**Carrying cassette for 12 inch wafer frames**

**Who needs it**
- Dicing lines move taped wafers on steel frames between mounter, saw and die bonder. They need an open-fronted box that an operator carries and a machine unloads.
- Volume: 200 a year.

**What it carries**
- Seven film frames to SEMI G74: 400 mm outside, 380 across flats, 350 bore, 1.5 thick, 0.44 kg each with wafer.
- Undersides at 20 mm pitch, within 0.2 mm, the lowest 32 mm above the cassette's underside.
- A frame pushed home lies within 3 mm of the port's centre.
- Frames arriving 3 mm high or low must still enter.
- Nothing touches wafer or tape.

**Load port**
- Three 12 mm pins to SEMI E57, at 115 mm left and right, 80 forward, and 120 back on the centre line.
- A flat deck lies 0 to 1 mm below the seated cassette.
- The gripper needs a gap 50 mm wide and 15 deep at the middle of the front edge, above and below the frames.
- Free space around the cassette: 50 mm at each side, 20 mm in front.

**Handling**
- Carried in one gloved hand; withstands a 250 N lift without set.
- Empty mass at most 7.5 kg.
- Stored in bays 430 x 430 mm, 210 high; cassettes also stack and locate on each other.

**Keeping frames in**
- From the moment of lifting, frames cannot slide out, with no action by the operator.
- A second, independent lock is set by hand.
- A full cassette tipped onto its front loses no frame.

**Surroundings**
- Clean-room air; wiped with isopropanol, rinsed in deionised water, dried at 60 °C. No lubricant.

**Design reasoning**

**What the frames fix**

Seven frames at 0.44 kg weigh about 30 N. With an empty box near 6.9 kg, the operator lifts about 97 N, so the 250 N case is a hard jerk at 2.6 times the weight. I measure x and y from the centre of the port's pins, and z from the cassette's underside.

Each frame rests on two ledges. With 1.5 mm of side play, the slot bottoms stand 383 apart. The rib faces stand 369 apart, so each ledge reaches 5.5 mm under a centred frame and still 4 under one that lies hard over. Slots are 4 high for a 1.5 frame, and their mouths flare to 10.

An extruded side with all seven ledges is tempting, but ordinary extrusion varies by several tenths over the 120 mm stack, against 0.2 allowed, and it would still need milling for the mouths. A moulded box needs a large tool for 200 a year. I mill each side from 12 mm plate in 6061-T6, finished at 11, cutting all slots in one set-up. A 4 mm wall remains behind them; the flares and the cuts for the locks thin it locally, to 0.8 at worst.

The back stays open. Two bevelled bars, one per side, touch the round part of the rim and centre the frame, 2 mm behind the middle.

**A lock that needs no operator**

When the cassette is lifted, something must drop into all seven slots. I use a vertical comb in the left wall. A table or the port's deck holds it up; two springs push it down 5.75 mm once that support goes. Each spring gives about 0.3 N/mm x 8 mm = 2.4 N with the box standing and 0.7 N with the comb down.

The place is awkward. A seated frame's round rim meets the left rib face at about y -75. The front pins demand a cross member over y -80, so a comb there would cut through its end. I move the comb forward to y -141. Plain teeth there would let frames run out some 60 mm, so a prong runs back from each tooth to the rim. Raised, the prongs lie above the slots; dropped, their tips stop 0.25 above the ledges. A seated frame can then move about 0.6 mm straight ahead.

The comb is 7075-T6, because only 1.7 x 12 mm of spine remains behind each frame gap. It is anodised and runs dry with 0.15 mm of play. Its foot reaches behind the front cross member, which keeps it in the wall.

**A lock set by hand**

A door hinged at one side would sweep more than 300 mm forward, and the port leaves 20. Instead, a bail of 2.5 mm spring wire pivots upright in the right side plate. Its 47 mm arms carry the bar about 310 degrees, from a groove in the outer face, round the front edge, to the frames' rims. It sweeps 45 mm beside the box and 11 in front.

Shut, it stands about 2.5 degrees past dead centre, so a frame pushing out drives it home into a seat in the floor and top cover. If all frames lean on it, the slanted contact turns 30 N into 30 / 0.63 = 48 N. Over the 147 mm between sheets that bends the bar by about 940 N·mm, or 610 MPa on a 2.5 mm wire. Hard-drawn 301 bears about 1300.

One acetal catch under the floor has two jaws, one for each end of the swing. It is below the frames and can be changed from underneath.

**Lifting and stacking**

A fixed handle tall enough for a hand would overrun the 210 mm bay. One folding handle on a single pivot line would let the box roll as the operator walks. I use two U-shaped handles with pivots 66 mm apart. They lean 31 degrees until their grips meet in one hand, and fold outward into a recess in the bridge, more than 2 mm below the top edge.

The bridge is 140 x 12 mm and joins the side plates. At 250 N its bending moment at the pivots is 125 N x 151.5 mm = 19 N·m. The section through the pivot holes has a modulus of about 300 mm³, giving 63 MPa against roughly 275 for 6061-T6.

The grips rise 3.5 degrees toward the back, so a level hand tips the frames toward their stops. That slope is too small to beat friction alone; it only makes the jolts of walking work the right way.

A 5 mm dowel in each top edge stands 4 mm proud and enters a 6 mm socket in the next cassette.

**On the pins**

Two cross members carry radial 90 degree V grooves, one over each pin. The rear pin takes 97 x 80 / 200 = 39 N at mid-span. A plain 80 x 4 web on free supports would sag 1.4 mm and could put the rails on the deck; a rib 14 wide and 12.5 deep brings this below 0.1. Both members are let 2 mm into the side plates, with tongues in grooves, so they square the box.

Floor and top cover are 1.5 mm sheet in grooves, with a curved relief for the gripper.

**Making and assembling it**

Side plates, bridge, cross members, handles and comb are milled from plate, so pockets get round corners. Sheets, the comb's keepers and the catch are laser cut. The stops are sawn flat bar with a milled bevel, the bail is bent wire, and the comb springs are coiled. Aluminium parts are anodised. Screws and dowels are bought stainless parts.

The left plate comes first, with its dowel, stop, sprung comb and keepers. The floor, cross members and catch go on as one group, then the bridge with handles and top cover. The right plate closes the box. Last, the bail's ends are spread and spring into their holes.

**Against the brief**

- **Frame heights:** nominally exact; the 0.2 mm pitch limit is to be gauged.
- **Frame position:** 2 mm from centre; 0.2 mm of wall error adds about 0.4, which makes 2.4 of the 3 allowed. Met for a frame pushed home.
- **Entry 3 mm off height:** met. The ribs' front chamfer leaves the mouth 8 high where the rim first arrives. Centred on the slot, it would admit a frame 4.5 above its resting height but only 2 below. The flares are therefore cut 1.25 mm lower: 2 + 1.25 and 4.5 - 1.25 both give 3.25.
- **Wafer and tape:** met inside the frame's 350 bore. Tape stuck to the frame beyond a radius of 183 could rest on a ledge, so its size is to be checked.
- **Port pins and deck:** the V grooves match the pins. With the deck 1 mm down, the comb still opens 4 mm above each ledge. The front member has no rib and might sag up to 0.6 mm on free supports, more than the 0.5 drawn between rails and deck. Before release it needs a rib too, or a sum with its ends held that shows the rails clear; rail clearance is then to be tested. On bare pins without a deck the comb stays shut.
- **Gripper:** met; the relief is still 16.8 mm deep at 25 mm off centre.
- **Free space:** met, 45 mm of 50 beside and 11 of 20 in front.
- **Mass:** met by calculation, 6.85 kg of 7.5.
- **Bay and stacking:** met, 391 x 386 x 186 mm over the dowels, in 430 x 430 x 210.
- **250 N lift:** met by calculation, with 63 MPa in the bridge and 73 N x 2.8 mm / 2.65 mm³ = about 77 MPa in each pivot pin, against about 205 for 304.
- **One gloved hand:** men's hands average about 90 mm across, so an 80 mm opening would shut many out. This one is 110 mm wide, and 110 - 90 leaves 20 mm for the glove and for broader hands. The grip is to be tested.
- **Automatic lock:** met for seated frames. With side play used up, a frame's front comes within a fraction of a millimetre of the cassette's front. If one frame lies up to 7 mm short, a step on the prongs still bars the others, though they may stand about 7 mm out. A frame further out holds the comb open: missed in that case, and only the bail then helps. Before release each tooth must drop on its own and bar its slot even while its prong lies on a short frame; that frame could then still run out to its tooth, some 60 mm from home, and one already under its tooth would stay loose.
- **Second lock:** met, as it works independently of the comb. The catch should hold with about 4 N, an estimate still to be tested, and the jaw in use stays bent, so what creep at 60 °C leaves of that hold must be worked out and measured before release.
- **Tipping forward:** to be tested. The bar bows several millimetres under all seven frames. The comb acts on one side only, so a frame may wedge; how far it can turn between prong and bowed bar is to be worked out first.
- **Cleaning:** materials suit the liquids and 60 °C; drying of the comb's pockets is to be tested. Nothing is lubricated, but cleanliness in clean-room air isn't shown: the particles shed by the dry comb, pivots and catch are to be counted.
- **Volume:** met without moulds or dies.

The new comb is still to be worked out and isn't yet in the model below. I won't release the cassette without it.

design.py (build123d, millimetres) builds the pieces and their assembly, and ends with product, the parts list, where each made piece names the folder of its shop programs. Its other words: bodies: what moves as one, the first standing still; joins: how the copies of a body hold; joints: a tree, each at 0 in the pose drawn; holds_by: the pair that keeps a setting, or hand, or load; lifted: off the floor for this move; flexible: thin and springy; stops: copies that meet at the end of a range; followers: pushed along until they touch; springs: their two ends; order: each copy with the way it comes from, and how far; show: about six seconds of the product at work; limbs: a latch, tab or flap that bends as part of its piece; carries: the load of its use; yearly: how many are made in a year; spec: the ratings, loads, sizes and flows of such a product.

FILE: design.py
"""Seven-slot cassette for 300 mm wafer frames. The opening faces -y."""
from math import acos, asin, atan2, cos, degrees, hypot, radians, sin, sqrt, tan

from build123d import *


# Body and slots, for film frames to SEMI G74: 400 outside, 380 across flats, 1.5 thick
WIDTH, DEPTH, HEIGHT = 391, 386, 182
SLOT_SPAN, RIB_SPAN, RAIL_SPAN = 383, 369, 371
SLOTS, PITCH, FIRST_LEDGE = 7, 20, 32
SLOT_H, SLOT_CHAMFER = 4, 0.5
FLARE_R, FLARE_L, NOSE = 5, 20, 4  # lead-in cone at each mouth; chamfer on the ribs' ends
FLARE_DROP = 1.25  # centres each mouth on a resting frame instead of on its slot
FRONT = -DEPTH / 2
SIDE_T, WALL_T, RAIL_T = [(WIDTH - span) / 2 for span in (RIB_SPAN, SLOT_SPAN, RAIL_SPAN)]
LEDGE_Z = [FIRST_LEDGE + i * PITCH for i in range(SLOTS)]
SLOT_Z = [z + SLOT_H / 2 for z in LEDGE_Z]
FRAME_R, HOME_Y, FRAME_PLAY = 200, 2, 0.25  # a frame on the rear stops: its rim, its centre, its gap to the comb

# Top cover and floor; the back is open
SHEET_T, FLOOR_Z, COVER_Z = 1.5, 19, 166
GROOVE_W, GROOVE_SPAN, BASE_GROOVE_Z = 2, 379, 13
GROOVE_Z = [BASE_GROOVE_Z, FLOOR_Z + SHEET_T / 2, COVER_Z + SHEET_T / 2]
GROOVE_WALL, SHEET_W, SHEET_L = (WIDTH - GROOVE_SPAN) / 2, GROOVE_SPAN - 1, DEPTH - 2
RELIEF_R, RELIEF_DEPTH, LOBE_R, SHEET_R = 100, 20, 12, 2
COVER_SCREWS = [(x, y) for x in (-172, 172) for y in (-45, 45)]  # outside the wafer and its tape
FLOOR_FRONT_SCREWS, FLOOR_REAR_SCREWS = [(85, -90)], [(x, 133) for x in (-60, 60)]

# Screws in the side plates, as (y, z)
BRIDGE_SCREWS = [(y, 174) for y in (-29, 29)]
BASE_SCREW_Z = 8.5
FRONT_SCREWS = [(y, BASE_SCREW_Z) for y in (-87, -47)]
REAR_SCREWS = [(y, BASE_SCREW_Z) for y in (69, 131)]
FRAME_SCREWS = BRIDGE_SCREWS + FRONT_SCREWS + REAR_SCREWS
M4_CLEAR, CBORE_D, CBORE_DEPTH = 4.5, 8, 4.4
M3_CLEAR, CSINK_D = 3.4, 6.8
M3 = {"tap": 3, "tap_depth": 6, "d": 2.5, "depth": 8}
M4 = {"tap": 4, "tap_depth": 11, "d": 3.3, "depth": 14}
SHORT_M4 = {**M4, "tap_depth": 7.5, "depth": 9.5}  # blind in the bases' feet

# Rear stops and stacking pins
STOP_Y, STOP_L = 100, 140
STOP_W, STOP_T = 16, 6
STOP_AHEAD, STOP_TOUCH = 3.5, 5  # the bar stands ahead of its screws; a frame touches it so far from the wall
STOP_ANGLE = acos((RIB_SPAN / 2 - STOP_TOUCH) / FRAME_R)  # its bevel is tangent to the frame's rim
STOP_Z = SLOT_Z[SLOTS // 2]
STOP_SCREWS = [(STOP_Y, SLOT_Z[0]), (STOP_Y, SLOT_Z[-1])]
PRESS = 0.02  # interference of the dowels
STACK_D, STACK_SUNK = 5, 8
SOCKET_D, SOCKET_DEPTH = 6, 5
EDGE_X = (WIDTH - SIDE_T) / 2

# Bridge and folding handles
BRIDGE_W, BRIDGE_T, BRIDGE_Z = 140, 12, COVER_Z + SHEET_T
FORK_W, POCKET_R = 48, 7
FORK_X, RECESS_L, RECESS_FLOOR = 125, 210, 3
HANDLE_W, HANDLE_L, HANDLE_T, LEG_W, HEEL = 128, 56, 8, 9, 3.5
HANDLE_R, EDGE_R, GRIP_W = 9, 2, 7.5
FINGERS, FINGER_R, CREST_R = 5, 16, 5  # hollows for four fingers and one to spare
GRIP_SLOPE = radians(3.5)  # higher at the back, so that the carried box tips its frames against the stops
RECESS_W = HANDLE_W + 0.6
PIVOT_X, PIVOT_Z, PIVOT_D, PIVOT_SUNK, PIVOT_BORE = 33, 175.5, 3, 1, 3.1
PIVOT_DEPTH, PIVOT_MOUTH = 5.5, 3.7  # the handles' bores are blind, so that no pin can work inward
# The handles lean until their rounded edges meet, and fold until these lie on the recess floor
HANDLE_TIP = HANDLE_L + (HANDLE_W / 2 - HANDLE_R) * tan(GRIP_SLOPE) + HANDLE_R * (1 - 1 / cos(GRIP_SLOPE))
EDGE_UP, EDGE_IN = HANDLE_TIP - EDGE_R, HANDLE_T / 2 - EDGE_R
EDGE_REACH, EDGE_ANGLE = hypot(EDGE_UP, EDGE_IN), atan2(EDGE_IN, EDGE_UP)
LEAN = degrees(asin((PIVOT_X - EDGE_R) / EDGE_REACH) - EDGE_ANGLE)
FOLD = LEAN + 90 + degrees(asin((PIVOT_Z - BRIDGE_Z - RECESS_FLOOR - EDGE_R) / EDGE_REACH) - EDGE_ANGLE)

# Bases, with radial 90 degree V grooves for the kinematic pins of SEMI E57
BASE_Z, WEB_Z, RIB_Z, VEE_Z = 0.5, 15, 2.5, 14
FOOT_X, FRONT_PAD_X, REAR_PAD_X = 176, (78, 130), 20
FRONT_BASE_Y, REAR_BASE_Y, RIB_W = (-98, -36), (60, 140), 14
KINEMATIC_PIN = (115, -80)
DECK_Z = VEE_Z - 14.5  # the port's deck, from which the pins rise: 0 to 1 under the rails, to SEMI G77
HOUSING, TONGUE_L, BASE_FIT = 2, 1.5, 0.1  # each end is let into its side plate, with a tongue in the groove
BASE_SPAN = RAIL_SPAN + 2 * HOUSING

# Lock bail, of spring wire
WIRE_D, BAIL_X, BAIL_Y, BAIL_R, BAIL_Z = 2.5, 192, -156, 47, (2, 180.5)
BEND_R, NOTCH_R = 2 * WIRE_D, 3.5  # the wire's least bend and the cutter's corner
BAIL_BORE, BAIL_MOUTH, BAIL_SUNK = 2.7, 5.4, 9
BAIL_DEPTHS = (BAIL_SUNK + 2, BAIL_SUNK)  # it hangs on its upper end, the lower has end play
SHUT = -222  # the arms' heading when shut: past dead centre, so that the frames push it home
PARK_W, PARK_DEPTH, PARK_PLAY = 6, 3.2, 1
PARKED = degrees(acos((WIDTH / 2 - PARK_DEPTH + WIRE_D / 2 - BAIL_X) / BAIL_R))  # the arms' heading when parked
SWING = PARKED - SHUT
PARK_Y = BAIL_Y + BAIL_R - WIRE_D / 2 - PARK_PLAY + PARK_W / 2
NOTCH_Y, NOTCH_Z = PARK_Y + PARK_W / 2, (5, 175)
SWING_R, SEAT_R, SEAT_L = BAIL_R + 3, WIRE_D / 2 + 0.5, 2  # the bar swings clear into a seat in each sheet

# Bail catch under the front base: one springy jaw holds the bar parked, the other shut
CATCH_T, STEM_W, NECK_W, NECK_R = 5, 12, 6, 1
JAW_TIP, JAW_ROOT, JAW_BITE = 1.9, 3.1, 0.5
BARB_AT, BARB_L, BARB_H, BARB_R = 1, 1.6, 0.6, 0.5
CATCH_R, CATCH_PITCH, CATCH_HOLE = 90, 36, 3.2  # its two screws: their middle from the bail's axis, pitch and holes
JAW_ANGLE = 180 - SWING / 2
CATCH_AT = Location((BAIL_X, BAIL_Y, WEB_Z - CATCH_T), (0, 0, PARKED + JAW_ANGLE - 90)) * Location((0, CATCH_R))
CATCH_SCREWS = [(CATCH_AT * Location((0, s * CATCH_PITCH / 2))).position for s in (-1, 1)]

# Lock comb
COMB_Y, COMB_W, CORNER_R = -141, 12, 1.75
SPRING_Y, WINDOW_Y, WINDOW_Z = 8, 11, (172, 178)
CHANNEL_WALL, COMB_PLAY, EAR_Y, EAR_H, OVERTRAVEL = 2, 0.15, 10.7, 4, 0.3
SPRING_D, SPRING_WIRE, SPRING_FREE, CUP_D, CUP_DEPTH = 3.5, 0.35, 16, 3.7, 2
CHANNEL_W, RUN_OUT = COMB_W + 2 * COMB_PLAY, 3
COMB_T = SIDE_T - CHANNEL_WALL - 2 * COMB_PLAY
SPINE_T = WALL_T - CHANNEL_WALL - 2 * COMB_PLAY
COMB_X = -WIDTH / 2 + CHANNEL_WALL + COMB_PLAY
EAR_Z, SPRING_Z = WINDOW_Z[0] - EAR_H, WINDOW_Z[0] - CUP_DEPTH
SPRING_L = WINDOW_Z[1] - SPRING_Z
SPRINGS = [(COMB_X + COMB_T / 2, COMB_Y + s * SPRING_Y) for s in (-1, 1)]
KEEPER_Z, KEEPER_PITCH = (27, 163), 27
KEEPER_L, KEEPER_W = 34, 7

# From each tooth a prong runs back, flush in the slot's roof, to the seated frame's rim. If a frame is short of home,
# the tip rests on it, and a step in every prong's underside still bars all slots
GAP_Z, PRONG_H, HEAD_H, PRONG_ROOM = (-0.5, 5), 3, 5, 0.5  # the open gap, over its ledge
STEP_H, STEP_L, TIP_L, TIP_ANGLE, RAMP_L = 1, 7, 3, 30, 5
PRONG_BACK = WALL_T - CHANNEL_WALL
PRONG_REACH = HOME_Y - sqrt((FRAME_R + FRAME_PLAY) ** 2 - (COMB_X + COMB_T) ** 2) - COMB_Y
PRONG_STEP, PRONG_END = PRONG_REACH - STEP_L, PRONG_REACH + TIP_L
DROP = GAP_Z[1] + STEP_H - 0.25  # the tips stop just over the ledges
# The comb stands on a shoe, whose end runs behind the front base and keeps the prongs in the wall
SHOE_L, SHOE_H, SHOE_FACE = 48, 10, -BASE_SPAN / 2 - COMB_PLAY - COMB_X

CAP_HEAD, BUTTON_HEAD = [(2, 0), (3.5, 0), (3.5, 4, 0.4)], [(1.5, 0), (2.85, 0), (2.85, 1.65, 1.5)]  # M4 and M3
ON_BASE = (Align.CENTER, Align.MIN)


def mirrored(half):
    """Corners (u, v) or (u, v, radius), followed by their mirror image about u = 0."""
    return half + [(-u, *rest) for u, *rest in reversed(half)]


def outline(corners):
    """A polygon, counter-clockwise; a corner's third number is its radius."""
    with BuildSketch() as sketch:
        Polygon(*[corner[:2] for corner in corners], align=None)
        for u, v, radius in [corner for corner in corners if len(corner) == 3]:
            fillet(sketch.vertices().sort_by_distance((u, v, 0))[0], radius)
    return sketch.sketch


def tapped_hole(size):
    """What a blind tapped hole takes away, from z = 0 down."""
    with BuildPart() as hole:
        for d, depth in ((size["tap"], size["tap_depth"]), (size["d"], size["depth"])):
            Cylinder(d / 2, depth, align=(Align.CENTER, Align.CENTER, Align.MAX))
    return hole.part


def end_planes(span, screws, base=0):
    """The mouths of the screw holes in both ends of a cross member."""
    return [Plane((s * span / 2, y, z - base), z_dir=(s, 0, 0)) for s in (-1, 1) for y, z in screws]


def edge_plane(x, y, way, inset=SIDE_T / 2):
    """The mouth of a hole in a side plate's upper (1) or lower (-1) edge."""
    return Plane((x, y, inset), z_dir=(0, way, 0))


def side_plate():
    """What both side plates share. It lies on its outer face: x to the back, y up."""
    with BuildPart() as plate:
        with BuildSketch():
            Rectangle(DEPTH, HEIGHT, align=ON_BASE)
        extrude(amount=SIDE_T)
        chamfer(plate.edges().filter_by(Axis.Y).group_by(Axis.Z)[-1].sort_by(Axis.X)[0], NOSE)
        # Frame slots, grooves for bases and sheets, and the bottom rail's rebate
        with BuildSketch(Plane.YZ):
            with Locations([(z, 0) for z in SLOT_Z]):
                Polygon(*mirrored([(SLOT_H / 2, WALL_T), (SLOT_H / 2, SIDE_T - SLOT_CHAMFER),
                                   (SLOT_H / 2 + SLOT_CHAMFER, SIDE_T)]), align=None)
            with Locations([(z, GROOVE_WALL) for z in GROOVE_Z]):
                Rectangle(GROOVE_W, SIDE_T, align=ON_BASE)
            with Locations((0, RAIL_T)):
                Rectangle(FLOOR_Z, SIDE_T, align=Align.MIN)
        extrude(amount=DEPTH / 2, both=True, mode=Mode.SUBTRACT)
        # Housings for the bases
        with BuildSketch(Plane.XY.offset(RAIL_T - HOUSING)):
            for front, back in (FRONT_BASE_Y, REAR_BASE_Y):
                with Locations(((front + back) / 2, 0)):
                    Rectangle(back - front + BASE_FIT, FLOOR_Z, align=ON_BASE)
        extrude(amount=HOUSING, mode=Mode.SUBTRACT)
        with Locations([(FRONT, z - FLARE_DROP, WALL_T + SLOT_H / 2) for z in SLOT_Z]):
            add(flare(), mode=Mode.SUBTRACT)
        with Locations([Plane(at, z_dir=(0, 0, -1)) for at in FRAME_SCREWS]):
            CounterBoreHole(M4_CLEAR / 2, CBORE_D / 2, CBORE_DEPTH)
        with Locations([Plane(at, z_dir=(0, 0, -1)) for at in STOP_SCREWS]):
            CounterSinkHole(M3_CLEAR / 2, CSINK_D / 2, counter_sink_angle=90)
        with Locations(edge_plane(0, HEIGHT, 1)):
            Hole((STACK_D - PRESS) / 2, STACK_SUNK)
        with Locations(edge_plane(0, 0, -1)):
            Hole(SOCKET_D / 2, SOCKET_DEPTH)
    return plate.part


def flare():
    """A slot's lead-in: half a cone, open toward the rib tips."""
    with BuildPart() as lead_in:
        with BuildSketch():
            Polygon((0, -FLARE_R), (FLARE_L, 0), (0, 0), align=None)
        revolve(axis=Axis.X, revolution_arc=180)
        with BuildSketch():
            Polygon((0, -FLARE_R), (FLARE_L, 0), (0, FLARE_R), align=None)
        extrude(amount=SIDE_T)
    return lead_in.part


def comb_channel():
    """The comb's guide, with pockets for its ears and springs; it runs out at both edges."""
    side, low, high = CHANNEL_W / 2, EAR_Z - DROP, WINDOW_Z[1]
    return outline(mirrored([(side, -RUN_OUT), (side, low, CORNER_R), (WINDOW_Y, low, CORNER_R),
                             (WINDOW_Y, high, CORNER_R), (side, high), (side, HEIGHT + RUN_OUT)]))


def prong_pocket():
    """Room for a prong's drop, from the comb's middle and the ledge; a ramp at each end leads frames over it."""
    side, end = CHANNEL_W / 2, PRONG_END + PRONG_ROOM
    roof, head = [GAP_Z[1] + h + PRONG_ROOM for h in (PRONG_H, HEAD_H)]
    return outline([(-side - RAMP_L, 0), (-side, -STEP_H), (PRONG_STEP, -STEP_H), (end + RAMP_L, 0), (end + RAMP_L + RUN_OUT, SLOT_H),
                    (end + RAMP_L, SLOT_H), (end, GAP_Z[1]), (end, head, CORNER_R), (PRONG_STEP, head), (PRONG_STEP - STEP_L, roof),
                    (side, roof, CORNER_R), (side, head), (-side, head), (-side, SLOT_H), (-side - 2 * RAMP_L, SLOT_H)])


def shoe_pocket():
    """Its roof is the comb's upper stop."""
    side, end, roof = CHANNEL_W / 2, SHOE_L + PRONG_ROOM, SHOE_H + OVERTRAVEL
    return outline([(0, -RUN_OUT), (end, -RUN_OUT), (end, roof, CORNER_R), (side, roof, CORNER_R),
                    (side, roof + RUN_OUT), (0, roof + RUN_OUT)])


def make_left_side_plate():
    with BuildPart() as plate:
        add(side_plate())
        with BuildSketch(Plane((COMB_Y, 0, CHANNEL_WALL))):
            add(comb_channel())
        extrude(amount=SIDE_T, mode=Mode.SUBTRACT)
        with BuildSketch(Plane((COMB_Y, 0, WALL_T))):
            add(shoe_pocket())
            with Locations([(0, z) for z in LEDGE_Z]):
                add(prong_pocket())
        extrude(amount=SIDE_T, mode=Mode.SUBTRACT)
        with Locations([(COMB_Y, z, SIDE_T) for z in KEEPER_Z]), GridLocations(KEEPER_PITCH, 0, 2, 1):
            add(tapped_hole(M3), mode=Mode.SUBTRACT)
    return plate.part


def right_outline():
    """The right plate, notched above and below for the bail's arms; x runs to the front."""
    low, high = NOTCH_Z
    return outline([(FRONT, 0), (-NOTCH_Y, 0), (-NOTCH_Y, low, NOTCH_R), (-FRONT, low), (-FRONT, high),
                    (-NOTCH_Y, high, NOTCH_R), (-NOTCH_Y, HEIGHT), (FRONT, HEIGHT)])


def bail_planes():
    """The mouths of the bail's pivot holes."""
    return [edge_plane(-BAIL_Y, z, way, WIDTH / 2 - BAIL_X) for z, way in zip(NOTCH_Z, (-1, 1))]


def catch_window():
    """Lets the catch's jaw through into the parking groove"""
    with BuildSketch() as sketch, Locations((-PARK_Y, WEB_Z - CATCH_T / 2)):
        RectangleRounded(PARK_W, CATCH_T + 3, CORNER_R)
    return sketch.sketch


def make_right_side_plate():
    with BuildPart() as plate:
        add(side_plate().mirror(Plane.YZ))
        extrude(right_outline(), SIDE_T, mode=Mode.INTERSECT)
        # Parking groove
        with BuildSketch(), Locations((-PARK_Y, 0)):
            Rectangle(PARK_W, HEIGHT, align=ON_BASE)
        extrude(amount=PARK_DEPTH, mode=Mode.SUBTRACT)
        extrude(catch_window(), SIDE_T, mode=Mode.SUBTRACT)
        for mouth, depth in zip(bail_planes(), BAIL_DEPTHS):
            with Locations(mouth):
                CounterSinkHole(BAIL_BORE / 2, BAIL_MOUTH / 2, depth, 90)
    return plate.part


def bridge_outline():
    end, side, fork = RIB_SPAN / 2, BRIDGE_W / 2, FORK_W / 2
    return outline(mirrored([(end, -side), (end, -fork), (FORK_X, -fork, POCKET_R),
                             (FORK_X, fork, POCKET_R), (end, fork), (end, side)]))


def pivot_planes(base=0):
    """The mouths of the handles' pivot holes in the bridge."""
    return [Plane((x, s * BRIDGE_W / 2, PIVOT_Z - base), z_dir=(0, s, 0)) for x in (-PIVOT_X, PIVOT_X) for s in (-1, 1)]


def make_bridge():
    with BuildPart() as bridge:
        extrude(bridge_outline(), BRIDGE_T)
        # Recess that the handles fold into
        with BuildSketch(Plane.XY.offset(RECESS_FLOOR)):
            RectangleRounded(RECESS_L, RECESS_W, POCKET_R)
        extrude(amount=BRIDGE_T, mode=Mode.SUBTRACT)
        with Locations(pivot_planes(BRIDGE_Z)):
            Hole((PIVOT_D - PRESS) / 2, (BRIDGE_W - RECESS_W) / 2)
        with Locations(end_planes(RIB_SPAN, BRIDGE_SCREWS, BRIDGE_Z)):
            add(tapped_hole(M4), mode=Mode.SUBTRACT)
        with Locations([Plane(at, z_dir=(0, 0, -1)) for at in COVER_SCREWS]):
            add(tapped_hole(M3), mode=Mode.SUBTRACT)
    return bridge.part


def handle_outline():
    """A U with a sloping, scalloped grip; the pivot is the x axis."""
    side, inside = HANDLE_W / 2, HANDLE_W - 2 * LEG_W
    rise, scallops = side * tan(GRIP_SLOPE), HANDLE_L - GRIP_W - FINGER_R
    with BuildSketch() as opening:
        with Locations((0, scallops)):
            Rectangle(inside, HANDLE_L, align=(Align.CENTER, Align.MAX))
        with Locations(Location((0, scallops), degrees(GRIP_SLOPE))), GridLocations(inside / FINGERS, 0, FINGERS, 1):
            Circle(FINGER_R)
        Rectangle(inside, 2 * HANDLE_L, mode=Mode.INTERSECT)
        fillet(opening.vertices().filter_by_position(Axis.Y, scallops + FINGER_R / 2, HANDLE_L), CREST_R)
    with BuildSketch() as sketch:
        add(outline([(-side, -HEEL), (side, -HEEL), (side, HANDLE_L + rise, HANDLE_R), (-side, HANDLE_L - rise, HANDLE_R)]))
        add(opening.sketch, mode=Mode.SUBTRACT)
    return sketch.sketch


def bore_planes():
    """The mouths of a handle's pivot bores."""
    return end_planes(HANDLE_W, [(0, 0)])


def make_handle():
    with BuildPart() as handle:
        extrude(handle_outline(), HANDLE_T / 2, both=True)
        fillet(handle.faces().filter_by(Axis.Z).edges(), EDGE_R)
        with Locations(bore_planes()):
            CounterSinkHole(PIVOT_BORE / 2, PIVOT_MOUTH / 2, PIVOT_DEPTH, 90)
    return handle.part


def base_outline(front, back, tongue=0):
    return outline(mirrored([(BASE_SPAN / 2 + tongue, front), (BASE_SPAN / 2 + tongue, back)]))


def base_bar(span, end_screws, floor_screws):
    """What both bases share: a tongue and two threads at each end, and threads for the floor."""
    with BuildPart() as bar:
        with BuildSketch(Plane.XY.offset(BASE_Z)):
            add(base_outline(*span))
        extrude(amount=FLOOR_Z - BASE_Z)
        with BuildSketch(Plane.XY.offset(BASE_GROOVE_Z)):
            add(base_outline(*span, TONGUE_L))
        extrude(amount=(GROOVE_W - BASE_FIT) / 2, both=True)
        with Locations(end_planes(BASE_SPAN, end_screws)):
            add(tapped_hole(SHORT_M4), mode=Mode.SUBTRACT)
        with Locations([(x, y, FLOOR_Z) for x, y in floor_screws]):
            add(tapped_hole(M3), mode=Mode.SUBTRACT)
    return bar.part


def vee(x, y):
    """A V groove from the cassette's axis out through (x, y)."""
    with BuildPart() as groove:
        with BuildSketch(Plane((0, 0, 0), x_dir=(-y, x, 0), z_dir=(x, y, 0))):
            Polygon((-VEE_Z, 0), (VEE_Z, 0), (0, VEE_Z), align=None)
        extrude(amount=FOOT_X)
    return groove.part


def catch_planes():
    """The mouths of the catch's threads in the front base's web."""
    return [Plane((at.X, at.Y, WEB_Z), z_dir=(0, 0, -1)) for at in CATCH_SCREWS]


def make_front_base():
    inner, outer = FRONT_PAD_X
    with BuildPart() as base:
        add(base_bar(FRONT_BASE_Y, FRONT_SCREWS, FLOOR_FRONT_SCREWS))
        # Three bays leave two pads and two feet
        with BuildSketch(Plane.XZ):
            Rectangle(2 * inner, WEB_Z, align=ON_BASE)
            with GridLocations(FOOT_X + outer, 0, 2, 1):
                Rectangle(FOOT_X - outer, WEB_Z, align=ON_BASE)
        extrude(amount=DEPTH / 2, mode=Mode.SUBTRACT)
        for s in (-1, 1):
            add(vee(s * KINEMATIC_PIN[0], KINEMATIC_PIN[1]), mode=Mode.SUBTRACT)
        with Locations(catch_planes()):
            Hole(M3["tap"] / 2)
    return base.part


def rear_bays():
    """Two pockets, open to the front, which leave a pad, two feet and a rib."""
    front, back = REAR_BASE_Y[0] - 2 * POCKET_R, REAR_BASE_Y[1] - RIB_W
    return [outline([(left, front), (right, front), (right, back, POCKET_R), (left, back, POCKET_R)])
            for left, right in ((-FOOT_X, -REAR_PAD_X), (REAR_PAD_X, FOOT_X))]


def make_rear_base():
    with BuildPart() as base:
        add(base_bar(REAR_BASE_Y, REAR_SCREWS, FLOOR_REAR_SCREWS))
        for bay in rear_bays():
            extrude(bay, WEB_Z, mode=Mode.SUBTRACT)
        with BuildSketch(), GridLocations(FOOT_X + REAR_PAD_X, 0, 2, 1):
            Rectangle(FOOT_X - REAR_PAD_X, DEPTH)
        extrude(amount=RIB_Z, mode=Mode.SUBTRACT)
        add(vee(0, 1), mode=Mode.SUBTRACT)
    return base.part


def bail_cutout():
    """Room in a sheet for the bail's swing, which ends in a round seat."""
    with BuildSketch() as sketch:
        with Locations(Location((BAIL_X, BAIL_Y), SHUT)):
            Circle(SWING_R)
            with Locations((0, SEAT_L)):
                Rectangle(3 * SWING_R, 2 * SWING_R, align=ON_BASE, mode=Mode.INTERSECT)
            # The seat's end stops the bar, and its inner wall backs it when the frames bow it
            with Locations((BAIL_R, SEAT_R - WIRE_D / 2 + SEAT_L)):
                SlotCenterToCenter(2 * SEAT_L, 2 * SEAT_R, rotation=90)
        with Locations((BAIL_X, BAIL_Y)):
            Rectangle(2 * SWING_R, SWING_R, align=(Align.CENTER, Align.MAX))
    return sketch.sketch


def sheet(screws):
    with BuildPart() as cover:
        with BuildSketch() as sketch:
            RectangleRounded(SHEET_W, SHEET_L, SHEET_R)
            add(bail_cutout(), mode=Mode.SUBTRACT)
            fillet(sketch.vertices().group_by(Axis.Y)[0].sort_by(Axis.X)[-1], LOBE_R)
            # Relief for the tool's gripper
            with Locations((0, FRONT + RELIEF_DEPTH - RELIEF_R)):
                Circle(RELIEF_R, mode=Mode.SUBTRACT)
            # Notch round the comb and its keeper
            with Locations((-SHEET_W / 2, COMB_Y)):
                RectangleRounded(SHEET_W - RIB_SPAN + 3 * SHEET_T, KEEPER_L + 2 * SHEET_R, SHEET_R, mode=Mode.SUBTRACT)
            with Locations(screws):
                Circle(M3_CLEAR / 2, mode=Mode.SUBTRACT)
        extrude(amount=SHEET_T)
    return cover.part


def make_top_cover():
    return sheet(COVER_SCREWS)


def make_floor():
    return sheet(FLOOR_FRONT_SCREWS + FLOOR_REAR_SCREWS)


def stop_planes():
    """The mouths of a rear stop's threads, in the face that lies on the wall."""
    return [Plane((0, 0, z - STOP_Z), z_dir=(1, 0, 0)) for _, z in STOP_SCREWS]


def stop_bevel():
    """The face of a rear stop that the frames seat on."""
    touch = (-STOP_TOUCH, HOME_Y + FRAME_R * sin(STOP_ANGLE) - STOP_Y, 0)
    return Plane(touch, x_dir=(0, 0, 1), z_dir=(-cos(STOP_ANGLE), -sin(STOP_ANGLE), 0))


def make_rear_stop():
    with BuildPart() as stop:
        with Locations((-STOP_T / 2, -STOP_AHEAD)):
            Box(STOP_T, STOP_W, STOP_L)
        split(bisect_by=stop_bevel(), keep=Keep.BOTTOM)
        with Locations(stop_planes()):
            Hole(M3["tap"] / 2)
    return stop.part


def prong():
    """From the comb's middle and the ledge; a relief keeps its step square."""
    low = GAP_Z[1]
    with BuildSketch() as sketch:
        add(outline([(0, low), (PRONG_STEP, low), (PRONG_STEP, low + STEP_H), (PRONG_END, low + STEP_H),
                     (PRONG_END, low + HEAD_H, CORNER_R), (PRONG_STEP, low + HEAD_H),
                     (PRONG_STEP - STEP_L, low + PRONG_H), (0, low + PRONG_H)]))
        with Locations((PRONG_STEP + CORNER_R, low + STEP_H)):
            Circle(CORNER_R, mode=Mode.SUBTRACT)
    return sketch.sketch


def comb_outline():
    side, top = COMB_W / 2, WINDOW_Z[0]
    shoe = [(-side, 0, CORNER_R), (SHOE_L, 0, CORNER_R), (SHOE_L, SHOE_H, CORNER_R), (side, SHOE_H, CORNER_R)]
    ears = mirrored([(side, EAR_Z, CORNER_R), (EAR_Y, EAR_Z, CORNER_R), (EAR_Y, top), (side, top), (side, HEIGHT)])
    with BuildSketch() as sketch:
        add(outline(shoe + ears))
        with Locations([(0, z) for z in LEDGE_Z]):
            add(prong())
        roots = sketch.vertices().filter_by_position(Axis.X, 0, COMB_W)
        fillet(roots.filter_by_position(Axis.Y, FIRST_LEDGE, KEEPER_Z[1]), CORNER_R)
        # Corner reliefs keep the ears flat under the springs
        with Locations((-side, top + CORNER_R), (side, top + CORNER_R)):
            Circle(CORNER_R, mode=Mode.SUBTRACT)
    return sketch.sketch


def cup_planes():
    """The mouths of the spring cups in the comb's ears."""
    return [Plane((s * SPRING_Y, WINDOW_Z[0], COMB_T / 2), z_dir=(0, 1, 0)) for s in (-1, 1)]


def make_lock_comb():
    with BuildPart() as comb:
        extrude(comb_outline(), COMB_T)
        with BuildSketch(Plane.XY.offset(SPINE_T)), Locations([(0, z + GAP_Z[0]) for z in LEDGE_Z]):
            Rectangle(2 * COMB_W, GAP_Z[1] - GAP_Z[0], align=ON_BASE)
        extrude(amount=COMB_T, mode=Mode.SUBTRACT)
        # Prongs and shoe lie on the slots' bottoms; the prongs' tips are bevelled
        with BuildSketch(Plane.XZ):
            with Locations((COMB_W / 2, 0)):
                Rectangle(PRONG_END, PRONG_BACK, align=Align.MIN)
            with Locations(Location((PRONG_REACH, COMB_T), -TIP_ANGLE)):
                Rectangle(2 * TIP_L, TIP_L, align=Align.MIN)
        extrude(amount=-KEEPER_Z[1], mode=Mode.SUBTRACT)
        with BuildSketch(Plane((COMB_W / 2, 0, SHOE_FACE))):
            Rectangle(SHOE_L, FLOOR_Z, align=Align.MIN)
        extrude(amount=COMB_T, mode=Mode.SUBTRACT)
        with Locations(cup_planes()):
            Hole(CUP_D / 2, CUP_DEPTH)
    return comb.part


def make_keeper():
    with BuildPart() as keeper:
        with BuildSketch():
            RectangleRounded(KEEPER_L, KEEPER_W, SHEET_R)
            with GridLocations(KEEPER_PITCH, 0, 2, 1):
                Circle(M3_CLEAR / 2, mode=Mode.SUBTRACT)
        extrude(amount=SHEET_T)
    return keeper.part


def make_comb_spring():
    with BuildPart() as spring:
        with BuildSketch():
            Circle(SPRING_D / 2)
            Circle(SPRING_D / 2 - SPRING_WIRE, mode=Mode.SUBTRACT)
        extrude(amount=SPRING_L)
    return spring.part


BAIL_PATH = [(0, 0, NOTCH_Z[0] + BAIL_SUNK), (0, 0, BAIL_Z[0]), (BAIL_R, 0, BAIL_Z[0]),
             (BAIL_R, 0, BAIL_Z[1]), (0, 0, BAIL_Z[1]), (0, 0, NOTCH_Z[1] - BAIL_SUNK)]


def make_lock_bail():
    with BuildPart() as bail:
        with BuildLine():
            FilletPolyline(*BAIL_PATH, radius=BEND_R)
        with BuildSketch(Plane(BAIL_PATH[0])):
            Circle(WIRE_D / 2)
        sweep()
    return bail.part


def make_bail_catch():
    """A stem along y with two tapered jaws, each tangent to the bar's path."""
    a, face, tip = radians(JAW_ANGLE), BAIL_R + WIRE_D / 2 - JAW_BITE, BARB_AT + BARB_L / 2
    back = face + JAW_TIP
    barbed_end = [(tip - BARB_L, face), (BARB_AT, face - BARB_H, BARB_R), (tip, face), (tip, back, BARB_R)]
    jaw = [(u * cos(a) + v * sin(a), v * cos(a) - u * sin(a) - CATCH_R, *radius) for u, v, *radius in barbed_end]
    crotch, neck = [v / cos(a) - CATCH_R for v in (back - JAW_ROOT, back - NECK_W / 2 * sin(a))]
    stem = [(NECK_W / 2, neck, NECK_R), (NECK_W / 2, neck + NECK_W / 2, SHEET_R),
            (STEM_W / 2, neck + STEM_W, SHEET_R), (STEM_W / 2, (CATCH_PITCH + STEM_W) / 2, SHEET_R)]
    with BuildPart() as catch:
        with BuildSketch():
            add(outline([(0, crotch, SHEET_R), *mirrored(jaw + stem)]))
            with GridLocations(0, CATCH_PITCH, 1, 2):
                Circle(CATCH_HOLE / 2, mode=Mode.SUBTRACT)
        extrude(amount=CATCH_T)
    return catch.part


def socket_screw(d, length, head, key, key_depth):
    """A screw from its head's half section, which ends on the top face."""
    top = head[-1][1]
    with BuildPart() as screw:
        with BuildSketch(Plane.XZ):
            add(outline([(0, -length), (d / 2, -length), *head, (0, top)]))
        revolve(axis=Axis.Z)
        with BuildSketch(Plane.XY.offset(top)):
            RegularPolygon(key / 2, 6, major_radius=False)
        extrude(amount=-key_depth, mode=Mode.SUBTRACT)
    return screw.part


def make_frame_screw():  # ISO 4762 M4x14
    return socket_screw(4, 14, CAP_HEAD, 3, 2.2)


def make_base_screw():  # ISO 4762 M4x10
    return socket_screw(4, 10, CAP_HEAD, 3, 2.2)


def make_stop_screw():  # ISO 10642 M3x16
    return socket_screw(3, 16, [(1.5, -1.86), (3.36, 0)], 2, 1.3)


def make_sheet_screw():  # ISO 7380 M3x6
    return socket_screw(3, 6, BUTTON_HEAD, 2, 1)


def make_catch_screw():  # ISO 7380 M3x8
    return socket_screw(3, 8, BUTTON_HEAD, 2, 1)


def dowel(d, length):
    with BuildPart() as pin:
        Cylinder(d / 2, length, align=(Align.CENTER, Align.CENTER, Align.MIN))
        chamfer(pin.edges().filter_by(GeomType.CIRCLE), d / 10)
    return pin.part


def make_stacking_pin():  # ISO 2338 5x12
    return dowel(STACK_D, 12)


def make_pivot_pin():  # ISO 2338 3x10
    return dowel(PIVOT_D, 10)


if __name__ == "__main__":
    handle, stop, keeper, spring = make_handle(), make_rear_stop(), make_keeper(), make_comb_spring()
    frame_screw, stop_screw, sheet_screw = make_frame_screw(), make_stop_screw(), make_sheet_screw()
    base_screw, catch_screw = make_base_screw(), make_catch_screw()
    stacking_pin, pivot_pin = make_stacking_pin(), make_pivot_pin()
    upright = Location(Plane.YZ)
    keeper_screws = [(-RIB_SPAN / 2 + SHEET_T, COMB_Y + s * KEEPER_PITCH / 2, z) for z in KEEPER_Z for s in (-1, 1)]
    assembly = Compound(children=[
        Location((-WIDTH / 2, 0, 0)) * upright * make_left_side_plate(),  # Left side plate-1
        Location((WIDTH / 2, 0, 0), (0, 0, 180)) * upright * make_right_side_plate(),  # Right side plate-1
        Location((0, 0, BRIDGE_Z)) * make_bridge(),  # Bridge-1
        Location() * make_front_base(),  # Front base-1
        Location() * make_rear_base(),  # Rear base-1
        Location((0, 0, COVER_Z)) * make_top_cover(),  # Top cover-1
        Location((0, 0, FLOOR_Z)) * make_floor(),  # Floor-1
        *[Location((s * RIB_SPAN / 2, STOP_Y, STOP_Z), (0, 90 - s * 90, 0)) * stop for s in (-1, 1)],  # Rear stop
        *[Location((s * PIVOT_X, 0, PIVOT_Z), (0, -s * LEAN, 0)) * upright * handle for s in (-1, 1)],  # Handle
        Location((BAIL_X, BAIL_Y, 0), (0, 0, PARKED)) * make_lock_bail(),  # Lock bail-1
        CATCH_AT * make_bail_catch(),  # Bail catch-1
        Location((COMB_X, COMB_Y, 0)) * upright * make_lock_comb(),  # Lock comb-1
        *[Location((x, y, SPRING_Z)) * spring for x, y in SPRINGS],  # Comb spring
        *[Location((-RIB_SPAN / 2, COMB_Y, z)) * upright * keeper for z in KEEPER_Z],  # Keeper
        *[Location((s * EDGE_X, 0, HEIGHT - STACK_SUNK)) * stacking_pin for s in (-1, 1)],  # Stacking pin
        *[Location(-mouth.offset(-PIVOT_SUNK)) * pivot_pin for mouth in pivot_planes()],  # Pivot pin
        *[Location(seat) * frame_screw for seat in end_planes(WIDTH - 2 * CBORE_DEPTH, BRIDGE_SCREWS)],  # Frame screw, thread lock
        *[Location(seat) * base_screw for seat in end_planes(WIDTH - 2 * CBORE_DEPTH, FRONT_SCREWS + REAR_SCREWS)],  # Base screw, thread lock
        *[Location(seat) * stop_screw for seat in end_planes(WIDTH, STOP_SCREWS)],  # Stop screw, thread lock
        *[Location(at, (0, 90, 0)) * sheet_screw for at in keeper_screws],  # Sheet screw, thread lock
        *[Location((x, y, COVER_Z), (180, 0, 0)) * sheet_screw for x, y in COVER_SCREWS],  # Sheet screw, thread lock
        *[Location((x, y, FLOOR_Z + SHEET_T)) * sheet_screw for x, y in FLOOR_FRONT_SCREWS + FLOOR_REAR_SCREWS],  # Sheet screw, thread lock
        *[Location(at, (180, 0, 0)) * catch_screw for at in CATCH_SCREWS],  # Catch screw, thread lock
    ])


def put(piece, numbers, way, travel):
    return {"put": [f"{piece}-{n}" for n in numbers], "from": way, "travel": travel}


PLATE, HARD_PLATE, STAINLESS = "aluminium 6061-T6", "aluminium 7075-T6", "stainless steel 304"
SPRING_STEEL, ACETAL = "stainless spring steel 301", "acetal (POM)"
GREEN = "#086b1c anodised"
FRAME_SCREW, BASE_SCREW, STOP_SCREW, SHEET_SCREW, CATCH_SCREW = [
    f"{kind} screw, thread lock" for kind in ("Frame", "Base", "Stop", "Sheet", "Catch")]
LEFT, RIGHT, ABOVE, BELOW = [-1, 0, 0], [1, 0, 0], [0, 0, 1], [0, 0, -1]
JAWS, JAW_X, JAW_Y = {"parking jaw": 1, "locking jaw": -1}, NECK_W / 2 + NECK_R, BAIL_R + 4 - CATCH_R

product = {
    "name": "12 inch wafer frame cassette, 7 slots",
    "yearly": 200,
    "pieces": {
        "Left side plate": {"folder": "left_side_plate", "material": PLATE, "finish": GREEN},
        "Right side plate": {"folder": "right_side_plate", "material": PLATE, "finish": GREEN},
        "Bridge": {"folder": "bridge", "material": PLATE, "finish": GREEN},
        "Front base": {"folder": "front_base", "material": PLATE, "finish": GREEN},
        "Rear base": {"folder": "rear_base", "material": PLATE, "finish": GREEN},
        "Top cover": {"folder": "top_cover", "material": PLATE, "finish": GREEN},
        "Floor": {"folder": "floor", "material": PLATE, "finish": GREEN},
        "Rear stop": {"folder": "rear_stop", "material": PLATE, "finish": GREEN},
        "Handle": {"folder": "handle", "material": PLATE, "finish": "anodised aluminium"},
        "Lock bail": {"folder": "lock_bail", "material": SPRING_STEEL, "finish": "stainless steel", "flexible": True},
        "Bail catch": {"folder": "bail_catch", "material": ACETAL, "finish": "black plastic"},
        "Lock comb": {"folder": "lock_comb", "material": HARD_PLATE, "finish": GREEN},
        "Comb spring": {"folder": "comb_spring", "material": SPRING_STEEL, "finish": "stainless steel"},
        "Keeper": {"folder": "keeper", "material": PLATE, "finish": GREEN},
        "Stacking pin": {"bought": "ISO2338 5x12", "material": STAINLESS, "finish": "stainless steel"},
        "Pivot pin": {"bought": "ISO2338 3x10", "material": STAINLESS, "finish": "stainless steel"},
        FRAME_SCREW: {"bought": "ISO4762 M4x14", "material": STAINLESS, "finish": "stainless steel"},
        BASE_SCREW: {"bought": "ISO4762 M4x10", "material": STAINLESS, "finish": "stainless steel"},
        STOP_SCREW: {"bought": "ISO10642 M3x16", "material": STAINLESS, "finish": "stainless steel"},
        SHEET_SCREW: {"bought": "ISO7380 M3x6", "material": STAINLESS, "finish": "stainless steel"},
        CATCH_SCREW: {"bought": "ISO7380 M3x8", "material": STAINLESS, "finish": "stainless steel"},
    },
    "bodies": {"box": [], "left handle": ["Handle-1"], "right handle": ["Handle-2"],
               "bail": ["Lock bail-1"], "comb": ["Lock comb-1"]},
    "joins": [["Stacking pin-1", "Left side plate-1", "press"], ["Stacking pin-2", "Right side plate-1", "press"],
              *[[f"Pivot pin-{n}", "Bridge-1", "press"] for n in range(1, 5)]],
    "joints": [
        # Each handle stops on the other; with that one folded it can fall further inward
        {"name": "left fold", "type": "hinge", "on": "box", "moves": "left handle", "at": [-PIVOT_X, 0, PIVOT_Z],
         "axis": [0, -1, 0], "range": [0, FOLD], "holds_by": "hand"},
        {"name": "right fold", "type": "hinge", "on": "box", "moves": "right handle", "at": [PIVOT_X, 0, PIVOT_Z],
         "axis": [0, 1, 0], "range": [0, FOLD], "holds_by": "hand"},
        # The catch holds the bail at both ends of its swing
        {"name": "lock", "type": "hinge", "on": "box", "moves": "bail", "at": [BAIL_X, BAIL_Y, HEIGHT / 2],
         "axis": BELOW, "range": [0, SWING], "holds_by": ["Bail catch-1", "Lock bail-1"]},
        # A table or the port's deck holds the comb up; lifted, the springs drop it
        {"name": "drop", "type": "slide", "on": "box", "moves": "comb", "at": [COMB_X + COMB_T / 2, COMB_Y, HEIGHT / 2],
         "axis": BELOW, "range": [-OVERTRAVEL, DROP], "lifted": True},
    ],
    "stops": [
        {"joint": "left fold", "at": 0, "between": ["Handle-1", "Handle-2"]},
        {"joint": "right fold", "at": 0, "between": ["Handle-2", "Handle-1"]},
        {"joint": "left fold", "at": FOLD, "between": ["Handle-1", "Bridge-1"]},
        {"joint": "right fold", "at": FOLD, "between": ["Handle-2", "Bridge-1"]},
        {"joint": "lock", "at": 0, "between": ["Lock bail-1", "Right side plate-1"]},
        {"joint": "lock", "at": SWING, "between": ["Lock bail-1", "Floor-1"]},
        {"joint": "lock", "at": SWING, "between": ["Lock bail-1", "Top cover-1"]},
        {"joint": "drop", "at": -OVERTRAVEL, "between": ["Lock comb-1", "Left side plate-1"]},
        {"joint": "drop", "at": DROP, "between": ["Lock comb-1", "Left side plate-1"]},
    ],
    "limbs": [{"name": name, "of": "Bail catch-1", "axis": [0, 0, s], "range": [0, 3],
               "at": list((CATCH_AT * Location((s * JAW_X, JAW_Y, CATCH_T / 2))).position),
               "box": [[min(s * JAW_X, s * BAIL_R), -CATCH_R, -1], [max(s * JAW_X, s * BAIL_R), JAW_Y + JAW_ROOT, CATCH_T + 1]]}
              for name, s in JAWS.items()],
    "followers": [{"joint": name, "between": ["Bail catch-1", "Lock bail-1"], "toward": -1} for name in JAWS],
    "springs": [{"copy": f"Comb spring-{n}", "from": ["comb", [x, y, SPRING_Z]], "to": ["box", [x, y, WINDOW_Z[1]]]}
                for n, (x, y) in enumerate(SPRINGS, 1)],
    "order": [
        {"put": ["Left side plate-1"]},
        put("Stacking pin", [1], ABOVE, 15),
        put("Rear stop", [1], RIGHT, 15),
        put(STOP_SCREW, [1, 2], LEFT, 25),
        {"group": "sprung comb", "steps": [{"put": ["Lock comb-1"]}, put("Comb spring", [1, 2], ABOVE, 20)]},
        {"put": ["@sprung comb"], "from": RIGHT, "travel": 20},  # with the springs squeezed by hand
        put("Keeper", [1, 2], RIGHT, 15),
        put(SHEET_SCREW, range(1, 5), RIGHT, 15),
        {"group": "bottom", "steps": [
            {"put": ["Floor-1"]}, put("Front base", [1], BELOW, 15), put("Rear base", [1], BELOW, 15),
            put(SHEET_SCREW, range(9, 12), ABOVE, 15), put("Bail catch", [1], BELOW, 20), put(CATCH_SCREW, [1, 2], BELOW, 20)]},
        {"put": ["@bottom"], "from": RIGHT, "travel": WIDTH},
        put(BASE_SCREW, range(1, 5), LEFT, 30),
        {"group": "top", "steps": [
            {"put": ["Bridge-1"]}, put("Handle", [1], ABOVE, 20), put("Pivot pin", [1], [0, -1, 0], 20),
            put("Pivot pin", [2], [0, 1, 0], 20), put("Handle", [2], [1, 0, 1], 30),
            put("Pivot pin", [3], [0, -1, 0], 20), put("Pivot pin", [4], [0, 1, 0], 20),
            put("Top cover", [1], BELOW, 15), put(SHEET_SCREW, range(5, 9), BELOW, 15)]},
        {"put": ["@top"], "from": RIGHT, "travel": WIDTH},
        put(FRAME_SCREW, [1, 2], LEFT, 30),
        {"group": "right side", "steps": [
            {"put": ["Right side plate-1"]}, put("Stacking pin", [2], ABOVE, 15),
            put("Rear stop", [2], LEFT, 15), put(STOP_SCREW, [3, 4], RIGHT, 25)]},
        {"put": ["@right side"], "from": RIGHT, "travel": 30},
        put(BASE_SCREW, range(5, 9), RIGHT, 30),
        put(FRAME_SCREW, [3, 4], RIGHT, 30),
        put("Lock bail", [1], RIGHT, 20),  # its ends are spread 18, with 15 N, and spring into their holes
    ],
    "show": [
        {"move": {"lock": SWING}, "seconds": 1.8},
        {"move": {"drop": DROP}, "seconds": 0.5},
        {"move": {"drop": 0}, "seconds": 0.5},
        {"move": {"left fold": FOLD, "right fold": FOLD}, "seconds": 1.2},
        {"move": {"lock": 0}, "seconds": 1.3},
        {"move": {"left fold": 0, "right fold": 0}, "seconds": 1},
    ],
    "carries": [{"on": ["Left side plate-1", "Right side plate-1"], "newtons": 30}],  # seven loaded frames
    "spec": {
        "size": [WIDTH, DEPTH, 228], "grams": 6850, "wafer": 300,
        "range_c": [15, 60], "celsius": [5, 60],  # 60 when it is dried
        "mates": [["Left side plate-1", "frame slots 300", [0, HOME_Y, FIRST_LEDGE], ABOVE],
                  ["Front base-1", "FOUP base", [0, 0, DECK_Z], ABOVE],
                  ["Lock comb-1", "flat deck under both rails, SEMI G77", [-EDGE_X, COMB_Y, 0], BELOW]],
        # The hand also squeezes the two grips together, with 0.6 of the lift on each
        "loads": [{"on": f"Handle-{n}", "newtons": 125, "way": ABOVE} for n in (1, 2)],
    },
}
